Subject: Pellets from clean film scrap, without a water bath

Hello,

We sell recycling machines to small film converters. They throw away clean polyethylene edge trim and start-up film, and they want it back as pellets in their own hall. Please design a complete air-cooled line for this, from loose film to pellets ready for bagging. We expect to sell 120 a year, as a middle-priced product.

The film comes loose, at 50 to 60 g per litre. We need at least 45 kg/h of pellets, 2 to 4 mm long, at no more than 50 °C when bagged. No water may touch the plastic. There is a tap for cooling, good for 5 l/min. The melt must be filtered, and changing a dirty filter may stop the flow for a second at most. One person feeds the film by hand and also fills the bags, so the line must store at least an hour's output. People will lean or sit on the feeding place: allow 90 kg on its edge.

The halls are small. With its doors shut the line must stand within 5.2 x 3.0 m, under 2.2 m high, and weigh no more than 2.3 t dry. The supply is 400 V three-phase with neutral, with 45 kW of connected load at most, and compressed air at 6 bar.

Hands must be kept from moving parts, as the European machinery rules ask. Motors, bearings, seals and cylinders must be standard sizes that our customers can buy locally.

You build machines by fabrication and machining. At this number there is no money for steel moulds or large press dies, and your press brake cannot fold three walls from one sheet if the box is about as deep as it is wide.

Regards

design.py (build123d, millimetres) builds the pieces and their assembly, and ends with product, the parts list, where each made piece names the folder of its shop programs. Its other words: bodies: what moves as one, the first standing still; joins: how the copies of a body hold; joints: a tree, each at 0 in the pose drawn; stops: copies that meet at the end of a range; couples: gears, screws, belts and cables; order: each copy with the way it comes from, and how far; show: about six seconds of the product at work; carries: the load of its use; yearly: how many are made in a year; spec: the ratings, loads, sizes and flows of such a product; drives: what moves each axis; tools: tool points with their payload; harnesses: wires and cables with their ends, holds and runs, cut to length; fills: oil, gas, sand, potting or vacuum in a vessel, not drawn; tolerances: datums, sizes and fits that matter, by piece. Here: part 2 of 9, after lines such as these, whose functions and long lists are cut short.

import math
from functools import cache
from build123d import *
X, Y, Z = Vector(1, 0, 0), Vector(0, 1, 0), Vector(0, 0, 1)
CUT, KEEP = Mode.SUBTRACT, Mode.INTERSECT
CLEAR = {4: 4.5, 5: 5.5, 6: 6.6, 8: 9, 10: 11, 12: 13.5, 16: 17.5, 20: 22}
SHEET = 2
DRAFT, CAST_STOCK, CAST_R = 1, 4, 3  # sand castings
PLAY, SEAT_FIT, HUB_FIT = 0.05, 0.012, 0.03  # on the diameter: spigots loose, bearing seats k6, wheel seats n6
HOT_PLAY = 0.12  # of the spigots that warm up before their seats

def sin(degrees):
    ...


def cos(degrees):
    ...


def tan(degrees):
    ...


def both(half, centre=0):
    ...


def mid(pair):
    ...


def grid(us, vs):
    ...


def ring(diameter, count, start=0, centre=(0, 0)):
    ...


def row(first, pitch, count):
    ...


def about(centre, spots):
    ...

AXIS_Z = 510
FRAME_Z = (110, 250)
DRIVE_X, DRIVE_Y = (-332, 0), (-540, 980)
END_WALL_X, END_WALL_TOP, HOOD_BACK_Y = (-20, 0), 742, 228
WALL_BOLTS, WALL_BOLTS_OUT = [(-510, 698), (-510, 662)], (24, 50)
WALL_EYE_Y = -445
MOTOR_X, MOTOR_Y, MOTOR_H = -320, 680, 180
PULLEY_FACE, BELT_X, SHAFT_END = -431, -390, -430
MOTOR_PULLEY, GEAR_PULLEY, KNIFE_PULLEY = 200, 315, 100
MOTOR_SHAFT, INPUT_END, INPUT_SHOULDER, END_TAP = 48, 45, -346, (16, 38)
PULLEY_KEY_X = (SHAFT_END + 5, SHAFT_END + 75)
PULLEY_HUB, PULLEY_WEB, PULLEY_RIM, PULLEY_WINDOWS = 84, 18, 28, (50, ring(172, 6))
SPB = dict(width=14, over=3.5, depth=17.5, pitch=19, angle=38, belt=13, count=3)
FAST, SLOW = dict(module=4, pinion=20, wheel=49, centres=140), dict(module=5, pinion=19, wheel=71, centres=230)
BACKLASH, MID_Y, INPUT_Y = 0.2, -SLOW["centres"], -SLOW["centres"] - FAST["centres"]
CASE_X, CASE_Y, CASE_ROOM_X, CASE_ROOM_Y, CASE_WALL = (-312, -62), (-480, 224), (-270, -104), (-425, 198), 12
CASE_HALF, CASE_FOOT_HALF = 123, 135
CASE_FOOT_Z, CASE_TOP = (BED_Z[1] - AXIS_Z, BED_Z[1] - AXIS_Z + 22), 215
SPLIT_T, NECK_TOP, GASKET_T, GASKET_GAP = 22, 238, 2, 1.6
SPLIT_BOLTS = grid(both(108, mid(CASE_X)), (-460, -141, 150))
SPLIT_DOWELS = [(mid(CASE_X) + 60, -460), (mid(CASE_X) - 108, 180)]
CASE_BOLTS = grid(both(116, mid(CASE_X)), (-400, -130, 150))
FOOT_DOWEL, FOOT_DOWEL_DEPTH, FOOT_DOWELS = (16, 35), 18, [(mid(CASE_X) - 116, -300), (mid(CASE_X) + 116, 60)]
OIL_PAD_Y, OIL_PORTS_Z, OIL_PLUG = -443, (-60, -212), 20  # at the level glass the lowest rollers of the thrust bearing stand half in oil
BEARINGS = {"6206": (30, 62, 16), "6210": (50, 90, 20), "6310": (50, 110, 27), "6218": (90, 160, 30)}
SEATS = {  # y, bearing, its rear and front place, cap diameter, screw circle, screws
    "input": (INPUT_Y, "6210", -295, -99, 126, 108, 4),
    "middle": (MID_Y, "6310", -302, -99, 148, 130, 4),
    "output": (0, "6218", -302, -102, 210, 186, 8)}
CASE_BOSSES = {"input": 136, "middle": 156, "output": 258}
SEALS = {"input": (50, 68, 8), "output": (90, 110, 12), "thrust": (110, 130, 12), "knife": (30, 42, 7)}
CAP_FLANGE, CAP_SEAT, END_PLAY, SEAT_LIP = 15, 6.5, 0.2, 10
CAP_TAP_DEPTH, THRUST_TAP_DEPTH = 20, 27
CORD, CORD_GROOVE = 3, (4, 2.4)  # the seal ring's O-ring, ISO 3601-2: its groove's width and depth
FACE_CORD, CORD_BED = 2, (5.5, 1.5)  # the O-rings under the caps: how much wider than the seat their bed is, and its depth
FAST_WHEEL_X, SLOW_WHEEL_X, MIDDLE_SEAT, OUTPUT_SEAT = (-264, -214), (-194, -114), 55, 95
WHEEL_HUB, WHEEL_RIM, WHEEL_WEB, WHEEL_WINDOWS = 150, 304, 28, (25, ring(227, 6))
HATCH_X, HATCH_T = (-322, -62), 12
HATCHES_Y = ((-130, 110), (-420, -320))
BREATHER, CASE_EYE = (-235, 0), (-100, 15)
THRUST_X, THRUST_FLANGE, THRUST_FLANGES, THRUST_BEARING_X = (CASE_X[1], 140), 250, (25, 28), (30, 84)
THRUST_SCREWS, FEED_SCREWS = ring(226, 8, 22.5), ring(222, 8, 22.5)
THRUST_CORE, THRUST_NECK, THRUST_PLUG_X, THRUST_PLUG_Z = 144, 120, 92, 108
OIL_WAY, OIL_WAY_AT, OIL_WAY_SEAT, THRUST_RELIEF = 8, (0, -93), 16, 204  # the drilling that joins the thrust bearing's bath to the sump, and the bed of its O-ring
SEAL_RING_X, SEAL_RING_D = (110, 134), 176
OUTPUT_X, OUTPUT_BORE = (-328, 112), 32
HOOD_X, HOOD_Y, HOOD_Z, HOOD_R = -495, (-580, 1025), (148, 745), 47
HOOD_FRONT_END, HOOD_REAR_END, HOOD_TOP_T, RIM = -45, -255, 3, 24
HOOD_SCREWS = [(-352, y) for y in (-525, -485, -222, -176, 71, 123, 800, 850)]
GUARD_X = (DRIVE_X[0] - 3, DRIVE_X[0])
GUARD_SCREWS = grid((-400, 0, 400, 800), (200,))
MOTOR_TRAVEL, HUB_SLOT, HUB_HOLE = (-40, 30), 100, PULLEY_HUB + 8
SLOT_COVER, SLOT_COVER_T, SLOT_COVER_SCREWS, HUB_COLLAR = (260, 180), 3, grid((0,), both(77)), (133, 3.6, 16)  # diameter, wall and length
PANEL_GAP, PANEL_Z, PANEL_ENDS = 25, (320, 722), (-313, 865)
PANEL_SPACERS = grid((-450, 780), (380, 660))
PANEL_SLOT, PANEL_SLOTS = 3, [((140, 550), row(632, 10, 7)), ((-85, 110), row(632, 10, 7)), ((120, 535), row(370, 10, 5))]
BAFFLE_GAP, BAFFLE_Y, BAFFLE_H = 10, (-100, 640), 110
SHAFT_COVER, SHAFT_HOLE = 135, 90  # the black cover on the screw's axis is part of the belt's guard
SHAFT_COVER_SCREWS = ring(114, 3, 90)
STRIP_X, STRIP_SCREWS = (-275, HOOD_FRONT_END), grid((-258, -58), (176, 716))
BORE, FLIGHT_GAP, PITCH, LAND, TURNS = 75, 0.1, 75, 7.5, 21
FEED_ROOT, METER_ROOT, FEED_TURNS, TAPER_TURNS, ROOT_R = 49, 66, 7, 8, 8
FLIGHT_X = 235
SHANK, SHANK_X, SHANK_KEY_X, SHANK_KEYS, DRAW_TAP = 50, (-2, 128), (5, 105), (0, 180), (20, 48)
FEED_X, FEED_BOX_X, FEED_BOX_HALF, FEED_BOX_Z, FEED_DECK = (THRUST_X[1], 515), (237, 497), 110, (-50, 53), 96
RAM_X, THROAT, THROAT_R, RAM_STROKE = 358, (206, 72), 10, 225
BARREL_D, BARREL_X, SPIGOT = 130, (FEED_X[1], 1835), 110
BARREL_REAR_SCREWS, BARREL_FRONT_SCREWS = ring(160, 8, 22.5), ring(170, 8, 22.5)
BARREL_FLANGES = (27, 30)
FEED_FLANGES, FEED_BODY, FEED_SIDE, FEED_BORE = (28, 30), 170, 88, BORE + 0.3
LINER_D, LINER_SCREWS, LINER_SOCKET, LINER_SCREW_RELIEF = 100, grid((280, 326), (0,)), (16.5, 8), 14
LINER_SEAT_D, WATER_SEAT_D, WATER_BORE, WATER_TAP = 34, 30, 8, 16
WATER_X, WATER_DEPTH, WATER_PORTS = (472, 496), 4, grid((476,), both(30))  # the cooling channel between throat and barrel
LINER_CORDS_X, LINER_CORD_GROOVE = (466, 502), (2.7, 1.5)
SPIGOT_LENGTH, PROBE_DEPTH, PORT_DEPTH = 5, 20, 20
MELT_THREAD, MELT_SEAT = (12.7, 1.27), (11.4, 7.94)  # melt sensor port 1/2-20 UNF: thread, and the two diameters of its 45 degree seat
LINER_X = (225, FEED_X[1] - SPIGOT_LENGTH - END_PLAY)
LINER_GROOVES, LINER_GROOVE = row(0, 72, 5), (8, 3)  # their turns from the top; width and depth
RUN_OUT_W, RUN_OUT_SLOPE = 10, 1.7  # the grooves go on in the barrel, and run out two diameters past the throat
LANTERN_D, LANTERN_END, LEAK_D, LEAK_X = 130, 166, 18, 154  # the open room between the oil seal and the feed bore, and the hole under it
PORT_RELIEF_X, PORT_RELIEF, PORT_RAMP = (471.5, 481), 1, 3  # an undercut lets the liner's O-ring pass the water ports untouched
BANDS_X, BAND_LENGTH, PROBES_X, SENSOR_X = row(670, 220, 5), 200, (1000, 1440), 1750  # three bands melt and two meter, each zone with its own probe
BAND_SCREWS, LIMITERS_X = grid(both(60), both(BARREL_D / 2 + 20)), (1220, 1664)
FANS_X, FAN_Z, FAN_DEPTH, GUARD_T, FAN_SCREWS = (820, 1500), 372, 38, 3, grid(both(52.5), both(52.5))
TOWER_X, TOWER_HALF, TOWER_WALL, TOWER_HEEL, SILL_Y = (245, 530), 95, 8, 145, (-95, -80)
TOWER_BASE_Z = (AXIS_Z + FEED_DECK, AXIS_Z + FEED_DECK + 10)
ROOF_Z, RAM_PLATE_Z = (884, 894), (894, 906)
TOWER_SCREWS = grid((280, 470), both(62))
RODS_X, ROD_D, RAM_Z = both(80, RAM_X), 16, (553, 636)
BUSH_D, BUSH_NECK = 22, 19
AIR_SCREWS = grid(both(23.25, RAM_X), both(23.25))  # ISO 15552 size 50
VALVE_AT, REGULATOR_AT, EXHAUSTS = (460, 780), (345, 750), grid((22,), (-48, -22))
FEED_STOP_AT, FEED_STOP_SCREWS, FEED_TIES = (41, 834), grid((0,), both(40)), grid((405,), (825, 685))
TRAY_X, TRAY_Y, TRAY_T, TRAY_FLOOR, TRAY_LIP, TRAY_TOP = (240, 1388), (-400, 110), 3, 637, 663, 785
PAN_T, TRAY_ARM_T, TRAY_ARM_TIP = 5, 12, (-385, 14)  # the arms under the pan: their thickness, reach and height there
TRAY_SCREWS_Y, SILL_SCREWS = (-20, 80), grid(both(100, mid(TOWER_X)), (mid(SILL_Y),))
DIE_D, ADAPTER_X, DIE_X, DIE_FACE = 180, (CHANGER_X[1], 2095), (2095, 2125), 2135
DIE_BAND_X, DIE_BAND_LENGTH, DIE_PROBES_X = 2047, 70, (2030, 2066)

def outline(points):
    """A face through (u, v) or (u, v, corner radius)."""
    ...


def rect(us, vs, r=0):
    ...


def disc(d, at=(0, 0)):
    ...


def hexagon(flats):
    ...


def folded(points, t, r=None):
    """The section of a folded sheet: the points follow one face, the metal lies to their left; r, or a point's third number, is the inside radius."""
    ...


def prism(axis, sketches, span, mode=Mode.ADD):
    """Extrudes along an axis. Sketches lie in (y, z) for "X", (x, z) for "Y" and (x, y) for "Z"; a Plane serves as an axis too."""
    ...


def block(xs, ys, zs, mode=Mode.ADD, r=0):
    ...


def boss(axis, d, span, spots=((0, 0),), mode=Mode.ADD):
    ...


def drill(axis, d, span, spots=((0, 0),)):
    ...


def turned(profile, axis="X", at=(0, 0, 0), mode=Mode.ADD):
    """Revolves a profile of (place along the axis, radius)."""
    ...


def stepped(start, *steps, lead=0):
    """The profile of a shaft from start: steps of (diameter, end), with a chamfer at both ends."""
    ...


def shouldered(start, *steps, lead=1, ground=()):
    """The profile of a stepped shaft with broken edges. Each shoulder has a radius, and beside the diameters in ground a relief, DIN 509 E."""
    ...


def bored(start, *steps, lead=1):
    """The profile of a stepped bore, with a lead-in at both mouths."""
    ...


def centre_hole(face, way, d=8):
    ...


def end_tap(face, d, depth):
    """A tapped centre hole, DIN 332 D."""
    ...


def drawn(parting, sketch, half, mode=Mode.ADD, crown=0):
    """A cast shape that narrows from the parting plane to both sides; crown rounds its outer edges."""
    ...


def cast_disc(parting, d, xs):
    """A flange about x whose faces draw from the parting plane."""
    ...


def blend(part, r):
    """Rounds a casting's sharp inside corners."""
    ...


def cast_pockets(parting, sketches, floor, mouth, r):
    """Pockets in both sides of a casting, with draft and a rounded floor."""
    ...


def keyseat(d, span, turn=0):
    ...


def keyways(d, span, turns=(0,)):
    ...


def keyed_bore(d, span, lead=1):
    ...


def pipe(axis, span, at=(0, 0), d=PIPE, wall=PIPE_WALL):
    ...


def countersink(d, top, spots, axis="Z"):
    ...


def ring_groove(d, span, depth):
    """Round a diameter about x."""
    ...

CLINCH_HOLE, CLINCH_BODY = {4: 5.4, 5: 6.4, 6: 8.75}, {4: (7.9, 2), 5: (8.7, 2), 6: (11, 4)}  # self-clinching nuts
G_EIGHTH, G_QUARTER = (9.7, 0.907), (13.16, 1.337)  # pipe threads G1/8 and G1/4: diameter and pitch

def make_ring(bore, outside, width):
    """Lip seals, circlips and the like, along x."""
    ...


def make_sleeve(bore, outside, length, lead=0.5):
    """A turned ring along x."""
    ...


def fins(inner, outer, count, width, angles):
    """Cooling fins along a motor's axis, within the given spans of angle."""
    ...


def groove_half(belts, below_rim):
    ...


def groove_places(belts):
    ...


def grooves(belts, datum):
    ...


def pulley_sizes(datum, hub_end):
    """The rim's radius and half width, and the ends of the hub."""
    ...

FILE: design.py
def make_pulley_casting(datum, hub_end):
    """Parted in the middle of the web."""
    rim, half, hub = pulley_sizes(datum, hub_end)
    slope, root, under, web = tan(3 * DRAFT), PULLEY_HUB / 2 + 6, rim - PULLEY_RIM, PULLEY_WEB / 2
    sides = [[(way * end, 0), (way * end, root - slope * end), (way * web, root - slope * web, 6), (way * web, under, 6), (way * (half + 3), under + slope * (half + 3 - web)), (way * (half + 3), rim + 3)]
             for way, end in ((-1, 3 - hub[0]), (1, hub[1] + 3))]
    with BuildPart() as part:
        turned([*sides[0], (0, rim + 4), *sides[1][::-1]])
        for y, z in PULLEY_WINDOWS[1] if datum == GEAR_PULLEY else ():
            r = PULLEY_WINDOWS[0] / 2
            turned([(-web, 0), (-web, r + slope * web), (0, r), (web, r + slope * web), (web, 0)], at=(0, y, z), mode=CUT)
    return part.part


def make_pulley_turning(datum, hub_end, bore):
    """The faces that the lathe leaves."""
    rim, half, hub = pulley_sizes(datum, hub_end)
    sleeve = PULLEY_HUB / 2
    with BuildPart() as part:
        turned([(hub[0], 0), (hub[0], sleeve + 12), (-half, sleeve + 12), (-half, rim - 1), (1 - half, rim), (half - 1, rim), (half, rim - 1),
                (half, sleeve, 0.8), (hub[1] - 1, sleeve), (hub[1], sleeve - 1), (hub[1], 0)])
        grooves(SPB, datum)
        keyed_bore(bore, hub, 0.5)
    return part.part


def make_pulley(datum, hub_end, bore):  # 3 grooves SPB
    with BuildPart() as part:
        add(make_pulley_casting(datum, hub_end))
        add(make_pulley_turning(datum, hub_end, bore), mode=KEEP)
    return part.part


def make_pulley_washer():
    return make_ring(CLEAR[16], 64, 8)


def make_belt(belts, first, second, centres):
    """A banded V-belt round two pulleys: the first at the origin, the second at y = centres."""
    rims = [datum / 2 + belts["over"] for datum in (first, second)]
    lean = math.degrees(math.asin((rims[0] - rims[1]) / centres))
    top, low, half = groove_half(belts, 0), groove_half(belts, belts["belt"]), belts["pitch"] * belts["count"] / 2
    ribs = [p for x in groove_places(belts) for p in ((x - top, 0.5), (x - top, 0), (x - low, -belts["belt"]), (x + low, -belts["belt"]), (x + top, 0), (x + top, 0.5))]
    section = outline([(-half, 2.5), (-half, 0.5), *ribs, (half, 0.5), (half, 2.5)])
    with BuildPart() as part:
        for y, rim, start, wrap, run in ((0, rims[0], 90 - lean, 180 + 2 * lean, 270 + lean), (centres, rims[1], 270 + lean, 180 - 2 * lean, 90 - lean)):
            lying = lambda angle: section.moved(Pos(0, y, 0) * Rot(angle, 0, 0) * Pos(0, rim, 0))
            revolve(lying(start), Axis((0, y, 0), X), wrap)
            extrude(lying(run), amount=centres * cos(lean), dir=(0, -sin(run), cos(run)))
    return part.part


# ---------------------------------------------------------------- gearbox

def helix_angle(stage):
    return math.degrees(math.acos(stage["module"] * (stage["pinion"] + stage["wheel"]) / (2 * stage["centres"])))


def gear_diameter(stage, which, modules=1):
    """Over the tips, or so many modules over the pitch circle."""
    return stage["module"] * (stage[which] / cos(helix_angle(stage)) + 2 * modules)


def gear_outline(stage, which):
    """Involute teeth of 20 degrees across the axis, with the root that the hob's rounded tip rolls out. The pinion has a gap toward +y, the wheel a tooth toward -y."""
    module, teeth, lean = stage["module"], stage[which], cos(helix_angle(stage))
    pitch, tip = (gear_diameter(stage, which, k) / 2 for k in (0, 1))
    pressure, hob_r = math.atan(tan(20) / lean), module / 4
    involute = lambda r: math.tan(math.acos(pitch * math.cos(pressure) / r)) - math.acos(pitch * math.cos(pressure) / r)
    half = lambda r: math.pi / (2 * teeth) - BACKLASH / (2 * pitch) + involute(pitch) - involute(r)
    corner = math.pi * pitch / (2 * teeth) + BACKLASH / 2 - module * math.tan(pressure) - hob_r / math.cos(pressure)

    def rolled(slope):
        across, out = module / math.tan(slope) + hob_r * math.cos(slope), pitch - module - hob_r * math.sin(slope)
        return math.hypot(across, out), math.pi / teeth - (corner - module / math.tan(slope)) / pitch - math.atan2(across, out)

    root = [rolled(slope) for slope in row(math.pi / 2, (pressure - math.pi / 2) / 5, 6)]
    flank = root[-1:] + [(r, half(r)) for r in row(root[-1][0], (tip - root[-1][0]) / 5, 6)[1:]]
    at = lambda r, angle: Vector(r * math.cos(angle), r * math.sin(angle))
    (floor, toe), step, edges = root[0], 2 * math.pi / teeth, []
    for a in row(step / 2 if which == "pinion" else math.pi, step, teeth):
        edges += [Edge.make_spline([at(r, a + side * angle) for r, angle in curve]) for side in (-1, 1) for curve in (root, flank)]
        edges.append(Edge.make_three_point_arc(at(tip, a - half(tip)), at(tip, a), at(tip, a + half(tip))))
        edges.append(Edge.make_three_point_arc(at(floor, a + toe), at(floor, a + step / 2), at(floor, a + step - toe)))
    return Face(Wire(edges))


GEARS = {  # stage, which of the pair, its faces and its hand; both on the middle shaft are left-handed, so that their thrusts oppose
    "Input shaft": (FAST, "pinion", (FAST_WHEEL_X[0] - 2, FAST_WHEEL_X[1] + 2), 1), "Middle wheel": (FAST, "wheel", FAST_WHEEL_X, -1),
    "Middle shaft": (SLOW, "pinion", (SLOW_WHEEL_X[0] - 3, SLOW_WHEEL_X[1] + 3), -1), "Output wheel": (SLOW, "wheel", SLOW_WHEEL_X, 1)}


def helical_teeth(name):
    stage, which, (start, end), hand = GEARS[name]
    twist = hand * math.degrees(2 * (end - start) * tan(helix_angle(stage)) / gear_diameter(stage, which, 0))
    section = gear_outline(stage, which).moved(Rot(-twist / 2, 0, 0) * Plane.YZ.offset(start).location)
    add(Solid.extrude_linear_with_rotation(section, (start, 0, 0), X * (end - start), twist))


CASE_PARTING = Plane.YZ.offset(mid(CASE_X))


def make_case_core(upper):
    """The room of one half, with its prints beyond the split face and the hatches."""
    side, depth = (1, CASE_TOP - CASE_WALL) if upper else (-1, -CASE_FOOT_Z[0] - CASE_WALL)
    half = (CASE_ROOM_X[1] - CASE_ROOM_X[0]) / 2
    with BuildPart() as part:
        drawn(CASE_PARTING, rect(CASE_ROOM_Y, sorted((-side * 90, side * depth)), 14), half, crown=8)
        for ys in HATCHES_Y if upper else ():
            drawn(CASE_PARTING, rect((ys[0] + 23, ys[1] - 23), (depth - 30, NECK_TOP + 50), 12), half - 9, crown=8)
    return part.part


@cache
def make_case_casting(upper):
    """Moulded on its side. The flange, the bosses and a rib from each boss stand between pockets."""
    side, stock, flange = 1 if upper else -1, CAST_STOCK + 2, SPLIT_T + 4
    low, high = CASE_ROOM_Y[0] - CASE_WALL, CASE_ROOM_Y[1] + CASE_WALL
    depth = CASE_TOP if upper else -CASE_FOOT_Z[0]
    top = [point for ys in HATCHES_Y for point in ((ys[1] - 2, depth, 5), (ys[1] - 2, NECK_TOP + 4, 3), (ys[0] + 2, NECK_TOP + 4, 3), (ys[0] + 2, depth, 5))]
    far = [(high, depth, 22), *top, (low, depth, 10)] if upper else [(high, depth + stock, 4), (low, depth + stock, 4)]
    wall = outline([(y, side * z, *r) for y, z, *r in [(CASE_Y[0], -stock, 3), (CASE_Y[1], -stock, 3), (CASE_Y[1], flange, 5), (high, flange, 6), *far, (low, flange, 8), (CASE_Y[0], flange, 5)]])
    bay = rect(CASE_ROOM_Y, sorted((side * (SPLIT_T + 2), side * (CASE_TOP - CASE_WALL - 3 if upper else depth - 30)))) - rect((INPUT_Y, MID_Y), both(58))
    bosses = Sketch()
    for seat, (y, *_) in SEATS.items():
        bosses += disc(CASE_BOSSES[seat], (y, 0))
        bay = bay - disc(CASE_BOSSES[seat] + 2 * CAST_R, (y, 0)) - rect(both(CASE_WALL / 2, y), both(depth))
    with BuildPart() as part:
        drawn(CASE_PARTING, wall, CASE_HALF)
        for face in (bosses & wall).faces():
            waist = [corner for corner in face.vertices() if side * corner.Y > 1]
            drawn(CASE_PARTING, face.fillet_2d(8, waist) if waist else face, CASE_X[1] - mid(CASE_X) + CAST_STOCK)
        if not upper:
            drawn(CASE_PARTING, (wall & rect(CASE_Y, (-2 * depth, CASE_FOOT_Z[1] + 4))).face(), CASE_FOOT_HALF)
            drawn(CASE_PARTING, rect((OIL_PAD_Y - CAST_STOCK, low + 5), (OIL_PORTS_Z[1] - 22, OIL_PORTS_Z[0] + 22), 4), 22, crown=3)
        blend(part.part, CAST_R)
        cast_pockets(CASE_PARTING, [face.fillet_2d(8, face.vertices()) for face in bay.faces()], CASE_ROOM_X[1] + CASE_WALL - mid(CASE_X), CASE_HALF, 5)
        add(make_case_core(upper), mode=CUT)
    return part.part


def bolt_seats(upper):
    """The milled seats of the bolts' heads: from which side, the outline, and the floor."""
    bolts, level, half, r = (SPLIT_BOLTS, SPLIT_T, 13, 3) if upper else (CASE_BOLTS, CASE_FOOT_Z[1], 20, 6)
    seats = []
    for x, y in bolts:
        way = 1 if x > mid(CASE_X) else -1
        seats.append((way, [(y - half, level, r), (y + half, level, r), (y + half, level + 20, r), (y - half, level + 20, r)], x - way * (half - r + 1)))
    return seats


def cap_screws(seat):
    y, *_, circle, count = SEATS[seat]
    return ring(circle, count, 180 / count, (y, 0))


def make_gear_case(upper):
    """One half of the case, which is split on the plane of the shafts; the joint is sealed with flange compound."""
    (start, end), wide, long = CASE_X, both(2 * CASE_HALF, mid(CASE_X)), both(600)
    with BuildPart() as part:
        add(make_case_casting(upper))
        block(wide, long, (0, NECK_TOP - GASKET_GAP) if upper else (CASE_FOOT_Z[0], 0), KEEP)
        for xs in ((wide[0], start), (end, wide[1])):
            block(xs, long, both(150), CUT)
        for way, corners, floor in bolt_seats(upper):
            prism("X", outline(corners), sorted((floor, floor + way * 50)), CUT)
        drill("Z", CLEAR[12] if upper else 12, both(SPLIT_T + 10), SPLIT_BOLTS)
        drill("Z", 10, both(SPLIT_T + 10), SPLIT_DOWELS)
        if upper:
            drill("Z", 8, (NECK_TOP - 20, NECK_TOP), hatch_screws(HATCHES_Y[0]) + hatch_screws(HATCHES_Y[1]))
            drill("Z", 14, (NECK_TOP - 14, NECK_TOP), [CASE_EYE])
        else:
            drill("Z", CLEAR[16], CASE_FOOT_Z, CASE_BOLTS)
            drill("Z", FOOT_DOWEL[0], (CASE_FOOT_Z[0], CASE_FOOT_Z[0] + FOOT_DOWEL_DEPTH), FOOT_DOWELS)
            block(wide, (OIL_PAD_Y - 10, OIL_PAD_Y), (CASE_FOOT_Z[0], OIL_PORTS_Z[0] + 26), CUT)
            drill("Y", OIL_PLUG, (OIL_PAD_Y, CASE_ROOM_Y[0] + 8), grid((mid(CASE_X),), OIL_PORTS_Z))
            drill("X", OIL_WAY, (CASE_ROOM_X[1] - 8, end), [OIL_WAY_AT])
            drill("X", OIL_WAY_SEAT, (end - CORD_BED[1], end), [OIL_WAY_AT])
        for seat, (y, *_) in SEATS.items():
            (_, rear, front, _), bore, (wider, bed) = seat_ends(seat), seat_bore(seat), CORD_BED
            turned(stepped(start, (bore + wider, start + bed), (bore, rear), (bore - SEAT_LIP, front), (bore, end - bed), (bore + wider, end)), at=(0, y, 0), mode=CUT)
        drill("X", 8, (start, start + CAP_TAP_DEPTH), [spot for seat in SEATS for spot in cap_screws(seat)])
        drill("X", 8, (end - CAP_TAP_DEPTH, end), cap_screws("input") + cap_screws("middle"))
        drill("X", 12, (end - THRUST_TAP_DEPTH, end), THRUST_SCREWS)
    return part.part


def hatch_screws(ys):
    return grid((CASE_X[0] + 15, CASE_X[1] - 15), (ys[0] + 17, ys[1] - 17))


def make_hatch(ys):
    with BuildPart() as part:
        block(HATCH_X, ys, (0, HATCH_T), r=4)
        drill("Z", CLEAR[8], (0, HATCH_T), hatch_screws(ys))
        countersink(8, HATCH_T, hatch_screws(ys))
        if ys == HATCHES_Y[0]:
            drill("Z", OIL_PLUG, (0, HATCH_T), [BREATHER])
            drill("Z", 12, (0, HATCH_T), [CASE_EYE])
    return part.part


def make_hatch_gasket(ys):
    span = (0, GASKET_T)
    with BuildPart() as part:
        block(both(CASE_HALF, mid(CASE_X)), (ys[0] + 4, ys[1] - 4), span, r=4)
        block((CASE_ROOM_X[0] + 8, CASE_ROOM_X[1] - 8), (ys[0] + 22, ys[1] - 22), span, CUT, 8)
        drill("Z", CLEAR[8], span, hatch_screws(ys))
        if ys == HATCHES_Y[0]:
            drill("Z", 14, span, [CASE_EYE])
    return part.part


def make_breather():
    with BuildPart() as part:
        turned([(-12, 0), (-12, 10), (0, 10), (0, 16), (18, 16), (18, 24), (31, 24, 11), (31, 0)], "Z")
    return part.part


def make_oil_plug():
    """Level glass, filler and drain plugs."""
    with BuildPart() as part:
        boss("Z", 20, (-11, 0))
        prism("Z", hexagon(27), (0, 9))
    return part.part


def seat_ends(seat):
    """The outer and inner face of the rear bearing, then the inner and outer face of the front one."""
    _, number, rear, front, *_ = SEATS[seat]
    return rear, rear + BEARINGS[number][2], front, front + BEARINGS[number][2]


def seat_bore(seat):
    return BEARINGS[SEATS[seat][1]][1]


def journal(seat):
    return BEARINGS[SEATS[seat][1]][0] + SEAT_FIT


O_RINGS = {**{seat.title(): (seat_bore(seat) - 1, FACE_CORD) for seat in SEATS}, "Seal": (SEAL_RING_D - 2 * CORD + 1, CORD)}
HOT_O_RINGS = {"Liner": (LINER_D - 2 * FACE_CORD, FACE_CORD), "Sleeve": (SPIGOT - 2 * CORD + 1, CORD)}


def make_bearing_cap(seat, sealed):
    """From its face on the case, the spigot toward +x. The output shaft's rear bearing floats, so that the screw's thrust never reaches it."""
    _, _, rear, _, d, circle, count = SEATS[seat]
    outside, spigot, screws = seat_bore(seat), rear - CASE_X[0] - (0.5 if seat == "output" else END_PLAY), ring(circle, count, 180 / count)
    shaft, seal, width = SEALS[seat] if sealed else (0, 0, 0)
    with BuildPart() as part:
        turned(shouldered(-CAP_FLANGE, (d, 0), (outside - PLAY, spigot), ground=[outside - PLAY]))
        drill("X", outside - 14, (0, spigot))
        if sealed:
            turned(bored(-CAP_FLANGE, (seal, width + 0.5 - CAP_FLANGE), (shaft + 2, 0), lead=0.5), mode=CUT)
        drill("X", CLEAR[8], (-CAP_FLANGE, 0), screws)
        drill("X", 14, (-CAP_FLANGE, -CAP_SEAT), screws)
    return part.part


def make_input_shaft():
    _, a, b, end = seat_ends("input")
    seat, pulley = journal("input"), INPUT_END - 0.02
    with BuildPart() as part:
        turned(shouldered(SHAFT_END, (pulley, INPUT_SHOULDER), (seat, a), (60, b), (seat, end), ground=[pulley, seat]))
        helical_teeth("Input shaft")
        keyseat(INPUT_END, PULLEY_KEY_X)
        end_tap(SHAFT_END, *END_TAP)
        centre_hole(end, -1)
    return part.part


MIDDLE_HUB_X, OUTPUT_HUB_X = (seat_ends("middle")[1], FAST_WHEEL_X[1]), (SLOW_WHEEL_X[0] - 10, SLOW_WHEEL_X[1])
MIDDLE_KEY_X, OUTPUT_KEY_X = (MIDDLE_HUB_X[0] + 5, MIDDLE_HUB_X[0] + 55), (OUTPUT_HUB_X[0] + 4, OUTPUT_HUB_X[0] + 84)


def make_middle_shaft():
    """The rear bearing holds the wheel against the collar."""
    start, a, b, end = seat_ends("middle")
    seat, wheel = journal("middle"), MIDDLE_SEAT + HUB_FIT
    with BuildPart() as part:
        turned(shouldered(start, (seat, a + 0.5), (wheel, MIDDLE_HUB_X[1]), (66, b), (seat, end), ground=[seat, wheel]))
        helical_teeth("Middle shaft")
        keyseat(MIDDLE_SEAT, MIDDLE_KEY_X)
        centre_hole(start, 1)
        centre_hole(end, -1)
    return part.part


def make_middle_wheel():
    start, end = MIDDLE_HUB_X
    with BuildPart() as part:
        helical_teeth("Middle wheel")
        turned(shouldered(start, (68, start + 3), (90, end - 10), lead=0.5))
        keyed_bore(MIDDLE_SEAT, MIDDLE_HUB_X)
    return part.part


def wheel_recesses():
    depth = (SLOW_WHEEL_X[1] - SLOW_WHEEL_X[0] - WHEEL_WEB) / 2
    return [[(face, WHEEL_HUB / 2 + 1), (face + way * depth, WHEEL_HUB / 2 + 4, 8), (face + way * depth, WHEEL_RIM / 2 - 3, 8), (face, WHEEL_RIM / 2)] for face, way in zip(SLOW_WHEEL_X, (1, -1))]


def make_output_wheel():
    with BuildPart() as part:
        helical_teeth("Output wheel")
        turned(stepped(OUTPUT_HUB_X[0], (WHEEL_HUB - 20, mid(SLOW_WHEEL_X)), lead=1))
        for recess in wheel_recesses():
            turned(recess, mode=CUT)
        drill("X", WHEEL_WINDOWS[0], SLOW_WHEEL_X, WHEEL_WINDOWS[1])
        keyed_bore(OUTPUT_SEAT, OUTPUT_HUB_X)
    return part.part


SOCKET_X, THRUST_SEAT_X, THRUST_SEAT = (SHANK_X[0] - 4, OUTPUT_X[1]), THRUST_BEARING_X[0] + 16, 80


def make_output_shaft():
    """Hollow for the draw rod; its nose takes the screw's shank and both keys, and a shoulder for the thrust bearing's shaft washer."""
    _, a, b, end = seat_ends("output")
    seat, wheel, nose = journal("output"), OUTPUT_SEAT + HUB_FIT, THRUST_SEAT + SEAT_FIT
    with BuildPart() as part:
        turned(shouldered(OUTPUT_X[0], (seat, a + 0.5), (wheel, OUTPUT_HUB_X[1]), (108, b), (seat, end), (87, THRUST_SEAT_X), (nose, OUTPUT_X[1]), lead=1.5, ground=[seat, wheel, nose]))
        turned(bored(OUTPUT_X[0], (OUTPUT_BORE, SOCKET_X[0]), (SHANK, SOCKET_X[1]), lead=1.5), mode=CUT)
        keyways(SHANK, SOCKET_X, SHANK_KEYS)
        keyseat(OUTPUT_SEAT, OUTPUT_KEY_X)
    return part.part


def make_output_spacer():
    return make_sleeve(OUTPUT_SEAT + 0.1, 108, OUTPUT_HUB_X[0] - seat_ends("output")[1])


THRUST_PARTING, THRUST_SPIGOT_X = Plane.XZ, seat_ends("output")[3] + END_PLAY


@cache
def make_thrust_casting():
    """Parted through the axis and the bosses of the oil plugs; solid."""
    (start, end), r, stock = THRUST_X, THRUST_FLANGE / 2 + CAST_STOCK, CAST_STOCK
    rear, front, spigot = start + THRUST_FLANGES[0] + 3, end - THRUST_FLANGES[1], seat_bore("output") / 2 + stock
    with BuildPart() as part:
        turned([(start, 0), (start, r), (rear, r, 3), (rear + 6, 90, 6), (-5, 90, 20), (15, 100, 20), (front - 4.5, 100, 4), (front, r, 3), (end, r), (end, 0)])
        for d, xs in ((2 * spigot, (THRUST_SPIGOT_X - stock - 1, start)), (2 * r, both(stock + 2, start)), (2 * r, both(stock + 2, end))):
            cast_disc(THRUST_PARTING, d, xs)
        drawn(THRUST_PARTING, rect((THRUST_PLUG_X - 22, front + 8), both(THRUST_PLUG_Z + 3), 5), 21, crown=3)
        drawn(THRUST_PARTING, rect((rear - 8, THRUST_PLUG_X), (-THRUST_PLUG_Z + 2, -70), 5), 14, crown=3)  # the rib round the oil way
        blend(part.part, CAST_R)
    return part.part


def make_thrust_housing():
    """A drilling under the bearing joins its bath to the gearbox's sump: both stand at the level glass, and the rollers pump the oil round through the neck."""
    (start, end), r, spigot = THRUST_X, THRUST_FLANGE / 2, seat_bore("output") - PLAY
    seat = start + THRUST_FLANGES[0]
    with BuildPart() as part:
        add(make_thrust_casting())
        turned(shouldered(THRUST_SPIGOT_X, (spigot, start), (THRUST_FLANGE, end), ground=[spigot]), mode=KEEP)
        revolve(rect((seat, seat + 12), (THRUST_RELIEF / 2, r + 1)), Axis.X, mode=CUT)
        turned(bored(THRUST_SPIGOT_X, (THRUST_CORE, THRUST_BEARING_X[0] - 25), (THRUST_NECK, THRUST_BEARING_X[0]), (170, SEAL_RING_X[0]), (SEAL_RING_D, end)), mode=CUT)
        for side in (-1, 1):
            drill("Z", 34, sorted((side * THRUST_PLUG_Z, side * r)), [(THRUST_PLUG_X, 0)])
        drill("Z", OIL_PLUG, both(r), [(THRUST_PLUG_X, 0)])
        drill("X", OIL_WAY, (start, THRUST_PLUG_X), [OIL_WAY_AT])
        drill("X", CLEAR[12], (start, seat), THRUST_SCREWS)
        drill("X", 12, (end - THRUST_FLANGES[1] - 6, end), FEED_SCREWS)
    return part.part


def make_thrust_bearing(inner):
    """Spherical roller thrust bearing 29416: the shaft washer with its rollers, or the housing washer."""
    with BuildPart() as part:
        turned([(16, 40), (16, 46), (8.4, 52), (28.8, 78), (40, 78), (54, 62), (54, 40)] if inner else [(0, 50), (0, 85), (30, 85), (30, 80), (8, 52), (8, 50)])
    return part.part


def make_thrust_ring():
    """Passes the thrust from the screw's collar to the bearing, and is the track of the lip seal."""
    span = (THRUST_BEARING_X[1], SHANK_X[1])
    with BuildPart() as part:
        turned(stepped(span[0], (SEALS["thrust"][0], span[1]), lead=1.5))
        turned(bored(span[0], (THRUST_SEAT + 0.1, OUTPUT_X[1] + 1), (SHANK + 0.1, span[1])), mode=CUT)
        keyways(SHANK, span, SHANK_KEYS)
    return part.part


def make_seal_ring():
    shaft, seal, width = SEALS["thrust"]
    start, end = SEAL_RING_X[0], SEAL_RING_X[1] - END_PLAY
    with BuildPart() as part:
        turned(stepped(start, (SEAL_RING_D - PLAY, end), lead=1))
        ring_groove(SEAL_RING_D, both(CORD_GROOVE[0] / 2, mid(SEAL_RING_X)), CORD_GROOVE[1])
        turned(bored(start, (seal, start + width + 0.5), (shaft + 2, end), lead=0.5), mode=CUT)
    return part.part


def make_draw_washer():
    return make_ring(CLEAR[20], 70, 10)


# ---------------------------------------------------------------- hood

def make_guard_wall():
    top = HOOD_Z[1] - HOOD_TOP_T
    with BuildPart() as part:
        prism("Y", folded([(GUARD_X[1], HOOD_Z[0] + 2), (GUARD_X[1], top), (GUARD_X[1] - 38, top)], 3), (DRIVE_Y[0] + 2, HOOD_Y[1] - 5))
        block((HOOD_X, 0), (HOOD_Y[1] - RIM - 4, HOOD_Y[1]), (HOOD_Z[1] - RIM - 4, top), CUT)
        drill("X", 100, GUARD_X, [(INPUT_Y, AXIS_Z), (0, AXIS_Z)])
        prism("X", rect((MOTOR_Y + MOTOR_TRAVEL[0] - HUB_SLOT / 2, MOTOR_Y + MOTOR_TRAVEL[1] + HUB_SLOT / 2), both(HUB_SLOT / 2, AXIS_Z), HUB_SLOT / 2), GUARD_X, CUT)
        drill("X", CLINCH_HOLE[6], GUARD_X, about((MOTOR_Y, AXIS_Z), SLOT_COVER_SCREWS))
        drill("X", CLEAR[6], GUARD_X, GUARD_SCREWS)
        drill("Z", CLINCH_HOLE[6], (top - 3, top), HOOD_SCREWS)
    return part.part


def make_slot_cover():
    """Closes the wall's slot wherever the motor stands."""
    span, r = (0, SLOT_COVER_T), CLEAR[6] / 2
    with BuildPart() as part:
        prism("X", rect(*(both(size / 2) for size in SLOT_COVER), 10), span)
        drill("X", HUB_HOLE, span)
        prism("X", [rect((-MOTOR_TRAVEL[1] - r, r - MOTOR_TRAVEL[0]), both(r, z), r) for _, z in SLOT_COVER_SCREWS], span, CUT)
    return part.part


def make_hub_collar():
    """Reaches over the motor's nose: it hides the pulley's hub, and takes the cover along when the belt is tensioned."""
    d, wall, length = HUB_COLLAR
    with BuildPart() as part:
        pipe("X", (SLOT_COVER_T, SLOT_COVER_T + length), d=d, wall=wall)
    return part.part


def make_guard_floor():  # it closes the belt's room from below
    gap = SHEET + 3
    x, front, rear, r = HOOD_X + gap, HOOD_Y[0] + gap, HOOD_Y[1] - gap, HOOD_R - gap
    end, tube = HOOD_FRONT_END - 3, DRIVE_Y[0] - 0.5
    with BuildPart() as part:
        prism("Z", outline([(x, front, r), (end, front), (end, tube), (GUARD_X[0], tube), (GUARD_X[0], rear), (x, rear, r)]), (HOOD_Z[0] + 2, HOOD_Z[0] + 2 + SHEET))
    return part.part


def make_hood_skin():
    front, rear = HOOD_Y
    plan = [(HOOD_REAR_END, rear), (HOOD_X, rear, HOOD_R - SHEET), (HOOD_X, front, HOOD_R - SHEET), (HOOD_FRONT_END, front), (END_WALL_X[0] - 2, DRIVE_Y[0] - 3)]
    left, face = both(4, HOOD_X), both(4, front)
    with BuildPart() as part:
        prism("Z", folded(plan, SHEET), (HOOD_Z[0], HOOD_Z[1] - RIM / 2 - math.sqrt(SHEET * (RIM - SHEET))))
        prism("X", [disc(SHAFT_COVER, (0, AXIS_Z)), rect((-90, 555), (622, 700), 10), rect((115, 540), (360, 420), 10)], left, CUT)
        drill("X", CLEAR[8], left, PANEL_SPACERS)
        prism("Y", rect((STRIP_X[0] + 40, STRIP_X[1] - 36), (270, 680), 15), face, CUT)
        drill("Y", CLINCH_HOLE[5], face, STRIP_SCREWS)
    return part.part


RIM_X, RIM_Y, RIM_Z = HOOD_X + RIM / 2, (HOOD_Y[0] + RIM / 2, HOOD_Y[1] - RIM / 2), HOOD_Z[1] - RIM / 2
RIM_CORNERS = [(HOOD_REAR_END, RIM_Y[1], RIM_Z), (RIM_X, RIM_Y[1], RIM_Z), (RIM_X, RIM_Y[0], RIM_Z), (HOOD_FRONT_END - 4, RIM_Y[0], RIM_Z)]


def make_hood_rim():
    """A round bar that gives the hood its rounded upper edge."""
    with BuildPart() as part:
        with BuildLine() as path:
            FilletPolyline(*RIM_CORNERS, radius=HOOD_R - RIM / 2)
        with BuildSketch(Plane(RIM_CORNERS[0], z_dir=X)):
            Circle(RIM / 2)
        sweep(path=path.line)
    return part.part


def make_hood_top():
    inset, span = RIM / 2 + 8, (HOOD_Z[1] - HOOD_TOP_T, HOOD_Z[1])
    x, front, rear, end = HOOD_X + inset, HOOD_Y[0] + inset, HOOD_Y[1] - inset, END_WALL_X[0] - 1
    with BuildPart() as part:
        prism("Z", outline([(x, front, HOOD_R - inset), (HOOD_FRONT_END + 10, front), (end, DRIVE_Y[0]), (end, HOOD_BACK_Y + SHEET), (HOOD_REAR_END, HOOD_BACK_Y + SHEET, 10), (HOOD_REAR_END, rear), (x, rear, HOOD_R - inset)]), span)
        prism("Z", [rect((HATCH_X[0] - 2, HATCH_X[1] + 2), (ys[0] - 2, ys[1] + 2), 5) for ys in HATCHES_Y], span, CUT)
        drill("Z", CLEAR[6], span, HOOD_SCREWS)
        drill("Z", 36, span, [(mid(END_WALL_X), WALL_EYE_Y)])
    return part.part

def make_hood_back():
    with BuildPart() as part:
        block((DRIVE_X[0] + 3, END_WALL_X[0] - 1), (HOOD_BACK_Y, HOOD_BACK_Y + SHEET), (FRAME_Z[1] + 3, HOOD_Z[1] - HOOD_TOP_T))
    return part.part


def make_hood_bracket():
    span = (END_WALL_X[0] - 12, END_WALL_X[0])
    with BuildPart() as part:
        block(span, both(24, WALL_BOLTS[0][0]), (WALL_BOLTS[1][1] - 20, HOOD_Z[1] - HOOD_TOP_T))
        drill("X", 12, span, WALL_BOLTS)
    return part.part


WALL_PAD_T = 15


def make_wall_pad():
    with BuildPart() as part:
        prism("X", rect(both(24, WALL_BOLTS[0][0]), (WALL_BOLTS[1][1] - 15, WALL_BOLTS[0][1] + 15), 5), (0, WALL_PAD_T))
        drill("X", CLEAR[12], (0, WALL_PAD_T), WALL_BOLTS)
    return part.part


PANEL_X, PANEL_Y, PANEL_R = HOOD_X - PANEL_GAP, HOOD_Y[0] - PANEL_GAP, 50


def make_drive_panel():
    front_end, rear_end = PANEL_ENDS
    plan = [(HOOD_X - 2, rear_end), (PANEL_X, rear_end - PANEL_GAP), (PANEL_X, PANEL_Y, PANEL_R), (front_end - PANEL_GAP, PANEL_Y), (front_end, HOOD_Y[0] - 2)]
    onward = (Vector(plan[-1]) - Vector(plan[-2])).normalized()
    tip = Plane((*plan[-1], 0), x_dir=onward, z_dir=onward.cross(Z))
    slots = [rect(ys, both(PANEL_SLOT / 2, z), PANEL_SLOT / 2) for ys, zs in PANEL_SLOTS for z in zs]
    with BuildPart() as part:
        prism("Z", folded(plan, SHEET), PANEL_Z)
        prism(tip, list((rect((-22, 5), (0, HOOD_Z[1])) - rect((-100, 0), PANEL_Z, 22)).faces()), both(5), CUT)
        prism("X", [disc(SHAFT_HOLE, (0, AXIS_Z)), *slots], both(4, PANEL_X), CUT)
        drill("X", CLINCH_HOLE[5], both(4, PANEL_X), about((0, AXIS_Z), SHAFT_COVER_SCREWS))
    return part.part


def make_panel_rib():
    """Closes the gap between the drive panel and the hood, above and below."""
    front_end, rear_end = PANEL_ENDS[0] - PANEL_GAP - 3, PANEL_ENDS[1] - PANEL_GAP - 3
    x, y = PANEL_X + SHEET, PANEL_Y + SHEET
    with BuildPart() as part:
        prism("Z", outline([(x, rear_end), (x, y, PANEL_R), (front_end, y), (front_end, HOOD_Y[0] - 0.5), (HOOD_X - 0.5, HOOD_Y[0] - 0.5, HOOD_R + 0.5), (HOOD_X - 0.5, rear_end)]), (0, SHEET))
    return part.part


def make_panel_baffle():
    """Stands behind the slots, so that air passes but nothing can be poked into the belt."""
    with BuildPart() as part:
        block((0, SHEET), BAFFLE_Y, (0, BAFFLE_H))
    return part.part


def make_panel_spacer():
    return make_ring(8, 20, PANEL_GAP - SHEET)


def make_shaft_cover():
    with BuildPart() as part:
        boss("X", SHAFT_COVER, (-SHEET, 0))
        drill("X", CLEAR[5], (-SHEET, 0), SHAFT_COVER_SCREWS)
    return part.part


def make_service_strip():
    with BuildPart() as part:
        prism("X", folded([(HOOD_Y[0], HOOD_Z[0]), (HOOD_Y[0], HOOD_Z[1]), (HOOD_Y[0] + 32, HOOD_Z[1])], SHEET), STRIP_X)
        drill("Y", CLEAR[5], both(4, HOOD_Y[0]), STRIP_SCREWS)
    return part.part


# ---------------------------------------------------------------- screw, barrel and feed

def make_screw_blank():
    crest, end, shank = BORE / 2 - FLIGHT_GAP, FLIGHT_X + TURNS * PITCH, SHANK - PLAY
    with BuildPart() as part:
        turned([*shouldered(SHANK_X[0], (shank, SHANK_X[1]), (2 * crest, end), ground=[shank])[:-3], (end, crest), (end + 26, 6), (end + 26, 0)])
        end_tap(SHANK_X[0], *DRAW_TAP)
    return part.part


def make_screw():
    """Right-handed, of constant pitch. The channel runs in over half a turn; its floor rises from the feed zone to the metering zone."""
    root = lambda turn: (FEED_ROOT + 2 * (BORE + 2 - FEED_ROOT) * max(-turn, 0) + (METER_ROOT - FEED_ROOT) * min(max((turn - FEED_TURNS) / TAPER_TURNS, 0), 1)) / 2

    def section(turn):
        x, r = FLIGHT_X + turn * PITCH, root(turn)
        return Rot(360 * turn, 0, 0) * outline([(x, r, ROOT_R), (x + PITCH - LAND, r, ROOT_R), (x + PITCH - LAND, r + 16), (x, r + 16)])

    with BuildPart() as part:
        add(make_screw_blank())
        for turn in row(-0.5, 0.5, 2 * TURNS + 2):
            loft([section(turn + k / 16) for k in range(9)], mode=CUT)
        for turn in SHANK_KEYS:
            keyseat(SHANK, SHANK_KEY_X, turn)
    return part.part


FEED_PARTING = Plane.XZ


@cache
def make_feed_casting():
    """Parted through the axis and the throat; solid."""
    (start, end), stock, body, rear, front_r = FEED_X, CAST_STOCK, FEED_BODY / 2, THRUST_FLANGE / 2 + CAST_STOCK, 99
    back, front, spigot = start + FEED_FLANGES[0] + 3, end - FEED_FLANGES[1], SEAL_RING_D / 2 + stock
    (floor, ledge), neck, deck, top = FEED_BOX_Z, 76, 100, FEED_DECK + stock + 1
    bays = [rect(xs, (floor + 14, ledge - 15), 8) for xs in ((FEED_BOX_X[0] + 22, RAM_X - 6), (RAM_X + 6, FEED_BOX_X[1] - 22))]
    section = [(FEED_BOX_HALF + 0.5, floor - 1), (FEED_BOX_HALF + 0.5, ledge, 6), (neck, ledge + 1, 6), (neck, FEED_DECK - 16, 6), (deck, FEED_DECK - 15, CAST_R), (deck, top + 1)]
    with BuildPart() as part:
        turned([(start, 0), (start, rear), (back, rear, CAST_R), (back + 7, body, 8), (end, body), (end, 0)])
        for d, xs in ((2 * spigot, (SEAL_RING_X[1] - stock - 1, start)), (2 * rear, both(stock + 2, start))):
            cast_disc(FEED_PARTING, d, xs)
        with BuildPart():
            drawn(FEED_PARTING, rect(FEED_BOX_X, (floor, top), 10), FEED_BOX_HALF, crown=4)
            prism("X", outline(section + [(-y, *rest) for y, *rest in section[::-1]]), FEED_X, KEEP)
        blend(part.part, CAST_R)
        turned([(front - 2.5, 0), (front - 2.5, body - 5), (front, front_r, CAST_R), (end, front_r), (end, 0)])
        cast_disc(FEED_PARTING, 2 * front_r, both(stock + 1, end))
        blend(part.part, 2)
        cast_pockets(FEED_PARTING, bays, FEED_SIDE + 2, FEED_BOX_HALF, 5)
    return part.part


def throat():
    return rect(both(THROAT[0] / 2, RAM_X), both(THROAT[1] / 2), THROAT_R)


def make_feed_housing():
    start, end = FEED_X
    seat = start + FEED_FLANGES[0]
    with BuildPart() as part:
        add(make_feed_casting())
        turned(stepped(SEAL_RING_X[1], (SEAL_RING_D - HOT_PLAY, start), (THRUST_FLANGE, seat + 10), (400, end), lead=1), mode=KEEP)
        revolve(rect((seat, seat + 12), (98, THRUST_FLANGE)), Axis.X, mode=CUT)
        turned(bored(SEAL_RING_X[1], (LANTERN_D, LANTERN_END), (FEED_BORE, LINER_X[0]), (LINER_D, LINER_X[1]), (SPIGOT, end)), mode=CUT)
        turned([(LINER_X[1] - 3, 0), (LINER_X[1] - 3, LINER_D / 2), (LINER_X[1], LINER_D / 2 + 1), (LINER_X[1], 0)], mode=CUT)  # lead-in for the liner's O-rings
        (first, last), r = PORT_RELIEF_X, LINER_D / 2
        turned([(first - PORT_RAMP, 0), (first - PORT_RAMP, r), (first, r + PORT_RELIEF), (last, r + PORT_RELIEF), (last + PORT_RAMP, r), (last + PORT_RAMP, 0)], mode=CUT)
        drill("Z", LEAK_D, (-THRUST_FLANGE, 0), [(LEAK_X, 0)])  # grit, water and leaking oil fall out here
        block((FEED_BOX_X[0] - 10, FEED_BOX_X[1] + 30), both(120), (FEED_DECK, 140), CUT)
        prism("Z", throat(), (0, FEED_DECK), CUT)
        drill("X", CLEAR[12], (start, seat), FEED_SCREWS)
        drill("X", 12, (end - 24, end), BARREL_REAR_SCREWS)
        drill("Z", 10, (FEED_DECK - 22, FEED_DECK), TOWER_SCREWS)
        drill("Y", LINER_SEAT_D, (-120, -FEED_SIDE), LINER_SCREWS)
        drill("Y", CLEAR[16], (-FEED_SIDE, LINER_SCREW_RELIEF - FEED_SIDE), LINER_SCREWS)
        drill("Y", 16, (-FEED_SIDE, 0), LINER_SCREWS)
        drill("Y", WATER_SEAT_D, (FEED_SIDE, 120), WATER_PORTS)  # G1/4 ports
        drill("Y", G_QUARTER[0], (FEED_SIDE - WATER_TAP, FEED_SIDE), WATER_PORTS)
        drill("Y", WATER_BORE, (0, FEED_SIDE), WATER_PORTS)
    return part.part


def make_feed_liner():
    """Takes the wear of the intake. Its grooves keep the film from turning with the screw, and have their full depth where the bore closes; two screws reach into its side and take the torque.
    Water flows round its front end, and keeps the barrel's heat from the throat."""
    width, depth = LINER_GROOVE
    with BuildPart() as part:
        turned(stepped(LINER_X[0], (LINER_D - PLAY, LINER_X[1]), lead=1))
        turned(bored(LINER_X[0], (FEED_BORE, LINER_X[1]), lead=0.5), mode=CUT)
        for turn in LINER_GROOVES:
            prism(Plane(Rot(turn, 0, 0) * Plane.YZ.location), rect(both(width / 2), (0, FEED_BORE / 2 + depth)), LINER_X, CUT)
        prism("Z", throat(), (0, LINER_D), CUT)
        drill("Y", LINER_SOCKET[0], (-LINER_D, LINER_SOCKET[1] - LINER_D / 2), LINER_SCREWS)
        ring_groove(LINER_D, WATER_X, WATER_DEPTH)
        for x in LINER_CORDS_X:
            ring_groove(LINER_D, both(LINER_CORD_GROOVE[0] / 2, x), LINER_CORD_GROOVE[1])
    return part.part


FITTING_HIGH = 24


def make_water_fitting():
    with BuildPart() as part:
        turned(stepped(-9, (G_QUARTER[0], 0), (16.5, FITTING_HIGH)), "Z")
        prism("Z", hexagon(17), (0, 12))
        drill("Z", 7, (-9, FITTING_HIGH))
    return part.part


def on_melt_seat(d):
    """The point of the seat's cone at that diameter, from the barrel's skin."""
    return ((d - MELT_SEAT[0]) / 2 - PORT_DEPTH, d / 2)


RUN_OUT_LENGTH = 130


def make_barrel():
    (start, end), r, spigot = BARREL_X, BARREL_D / 2, SPIGOT - HOT_PLAY
    rear, front = start + BARREL_FLANGES[0], end - BARREL_FLANGES[1]
    profile = shouldered(start - SPIGOT_LENGTH, (spigot, start), (190, rear), (BARREL_D, front), (210, end), (spigot, end + SPIGOT_LENGTH))
    with BuildPart() as part:
        turned([(*point[:2], 3) if point[1] == r else point for point in profile])
        turned(bored(start - SPIGOT_LENGTH, (BORE, end + SPIGOT_LENGTH)), mode=CUT)
        drill("X", CLEAR[12], (start, rear), BARREL_REAR_SCREWS)
        for turn in LINER_GROOVES:
            way = Plane(Rot(turn, 0, 0) * Pos(start - SPIGOT_LENGTH, 0, 0) * Rot(0, RUN_OUT_SLOPE, 0) * Plane.YZ.location)
            prism(way, rect(both(RUN_OUT_W / 2), (0, FEED_BORE / 2 + LINER_GROOVE[1])), (-3, RUN_OUT_LENGTH), CUT)
        drill("X", CLEAR[16], (front, end), BARREL_FRONT_SCREWS)
        drill("Y", 8, (r - PROBE_DEPTH, r), grid(PROBES_X + LIMITERS_X, (0,)))
        port = [(0, 0), (0, MELT_THREAD[0] / 2), (-PORT_DEPTH, MELT_THREAD[0] / 2), *map(on_melt_seat, MELT_SEAT), (-r, MELT_SEAT[1] / 2), (-r, 0)]
        for axis, side in (("Y", 1), ("Z", -1)):  # pressure sensor and rupture plug
            turned([(side * (r + place), radius) for place, radius in port], axis, (SENSOR_X, 0, 0), CUT)
    return part.part


def make_heater_half(rear):
    """Half of a two-piece ceramic band; the rear half has the terminal box and the tapped lugs."""
    r, ends = BARREL_D / 2, both(BAND_LENGTH / 2)
    with BuildPart() as part:
        boss("X", BARREL_D + 24, ends)
        block(both(BAND_LENGTH / 2 - 20), (0, 9), both(r + 28))
        if rear:
            block(both(30), (r, r + 42), both(22))
        block(ends, (-BARREL_D, 1), both(BARREL_D), CUT)
        drill("X", BARREL_D, ends)
        drill("Y", 6 if rear else CLEAR[6], (0, 9), BAND_SCREWS)
    return part.part


def make_die_heater():
    """A ceramic band with its terminal box on top, its clamp lugs at the rear, and holes for the probes below."""
    r, ends = DIE_D / 2, both(DIE_BAND_LENGTH / 2, DIE_BAND_X)
    with BuildPart() as part:
        boss("X", DIE_D + 24, ends)
        block(both(30, DIE_BAND_X), both(22), (r, r + 42))
        block((ends[0] + 8, ends[1] - 8), (r, r + 22), both(9))
        drill("X", DIE_D, ends)
        drill("Z", 20, (-DIE_D, 0), grid(DIE_PROBES_X, (0,)))
    return part.part


def make_probe(d, depth, head, length):
    """Thermocouple or heat limiter, screwed in along -z."""
    with BuildPart() as part:
        turned(stepped(-depth, (d, 4), (head, length)), "Z")
    return part.part


MELT_TIP = (BORE - BARREL_D) / 2 + 0.5
MELT_STEM = [(MELT_TIP, 0), (MELT_TIP, 3.9), on_melt_seat(7.8), on_melt_seat(10.4), (4 - PORT_DEPTH, 5.2), (4 - PORT_DEPTH, MELT_THREAD[0] / 2), (4, MELT_THREAD[0] / 2)]


def make_pressure_sensor():
    """Its cone seals on the port's seat, and its diaphragm stands just clear of the bore."""
    with BuildPart() as part:
        turned([*MELT_STEM, (4, 11), (70, 11), (70, 0)], "Z")
    return part.part


def make_rupture_plug():
    """The disc at its tip bursts if the screens choke, and lets the melt out downward, inside the covers."""
    with BuildPart() as part:
        turned([*MELT_STEM, (4, 0)], "Z")
        prism("Z", hexagon(17), (4, 14))
        drill("Z", 5, (MELT_TIP + 0.5, 14))
    return part.part


def make_axial_fan():
    with BuildPart() as part:
        block(both(60), both(60), (0, FAN_DEPTH), r=6)
        drill("Z", 114, (0, FAN_DEPTH))
        boss("Z", 50, (0, FAN_DEPTH - 2))
        prism("Z", fins(20, 58, 4, 5, [(0, 360)]), (0, 3))
        prism("Z", fins(20, 54, 7, 16, [(0, 360)]), (14, 20))
        drill("Z", CLEAR[4], (0, FAN_DEPTH), FAN_SCREWS)
    return part.part


def make_tower_base():
    with BuildPart() as part:
        block(TOWER_X, (-TOWER_HALF - 5, TOWER_HEEL + 5), TOWER_BASE_Z, r=4)
        prism("Z", throat(), TOWER_BASE_Z, CUT)
        drill("Z", CLEAR[10], TOWER_BASE_Z, TOWER_SCREWS)
        countersink(10, TOWER_BASE_Z[1], TOWER_SCREWS)
    return part.part


def unit_screws(at=(0, 0)):
    return about(at, grid(both(30), (0,)))


TOWER_INSIDE, TOWER_Z = (TOWER_X[0] + TOWER_WALL, TOWER_X[1] - TOWER_WALL), (TOWER_BASE_Z[1], ROOF_Z[0])


def make_tower_side(tapped):
    (foot, top), span = TOWER_Z, (0, TOWER_WALL)
    with BuildPart() as part:
        prism("X", outline([(-TOWER_HALF, foot), (TOWER_HEEL, foot), (TOWER_HALF, top), (-TOWER_HALF, top)]), span)
        if tapped:
            drill("X", 5, span, about(FEED_STOP_AT, FEED_STOP_SCREWS))
    return part.part


def make_tower_wall():
    span = (TOWER_HALF - TOWER_WALL, TOWER_HALF)
    with BuildPart() as part:
        block(TOWER_INSIDE, span, TOWER_Z)
        drill("Y", 5, span, unit_screws(VALVE_AT) + unit_screws(REGULATOR_AT))
    return part.part


def make_tray_arm():
    """Welded to the tower's foot, it carries the pan in front of the mouth."""
    (reach, high), (low, step), edge = TRAY_ARM_TIP, TOWER_BASE_Z, -TOWER_HALF - 5
    with BuildPart() as part:
        prism("X", outline([(-TOWER_HALF, TRAY_FLOOR), (reach, TRAY_FLOOR), (reach, TRAY_FLOOR - high, 6), (edge, low), (edge, step), (-TOWER_HALF, step)]), (0, TRAY_ARM_T))
    return part.part


def make_tower_sill():
    with BuildPart() as part:
        block(TOWER_INSIDE, SILL_Y, (TOWER_Z[0], TRAY_FLOOR))
        drill("Z", 6, (TRAY_FLOOR - 14, TRAY_FLOOR), SILL_SCREWS)
    return part.part


def ram_holes(span):
    drill("Z", 40.5, span, [(RAM_X, 0)])
    drill("Z", CLEAR[8], span, AIR_SCREWS)


def make_tower_roof():
    with BuildPart() as part:
        block(TOWER_X, both(TOWER_HALF), ROOF_Z)
        ram_holes(ROOF_Z)
        drill("Z", BUSH_NECK + 1, ROOF_Z, grid(RODS_X, (0,)))
    return part.part
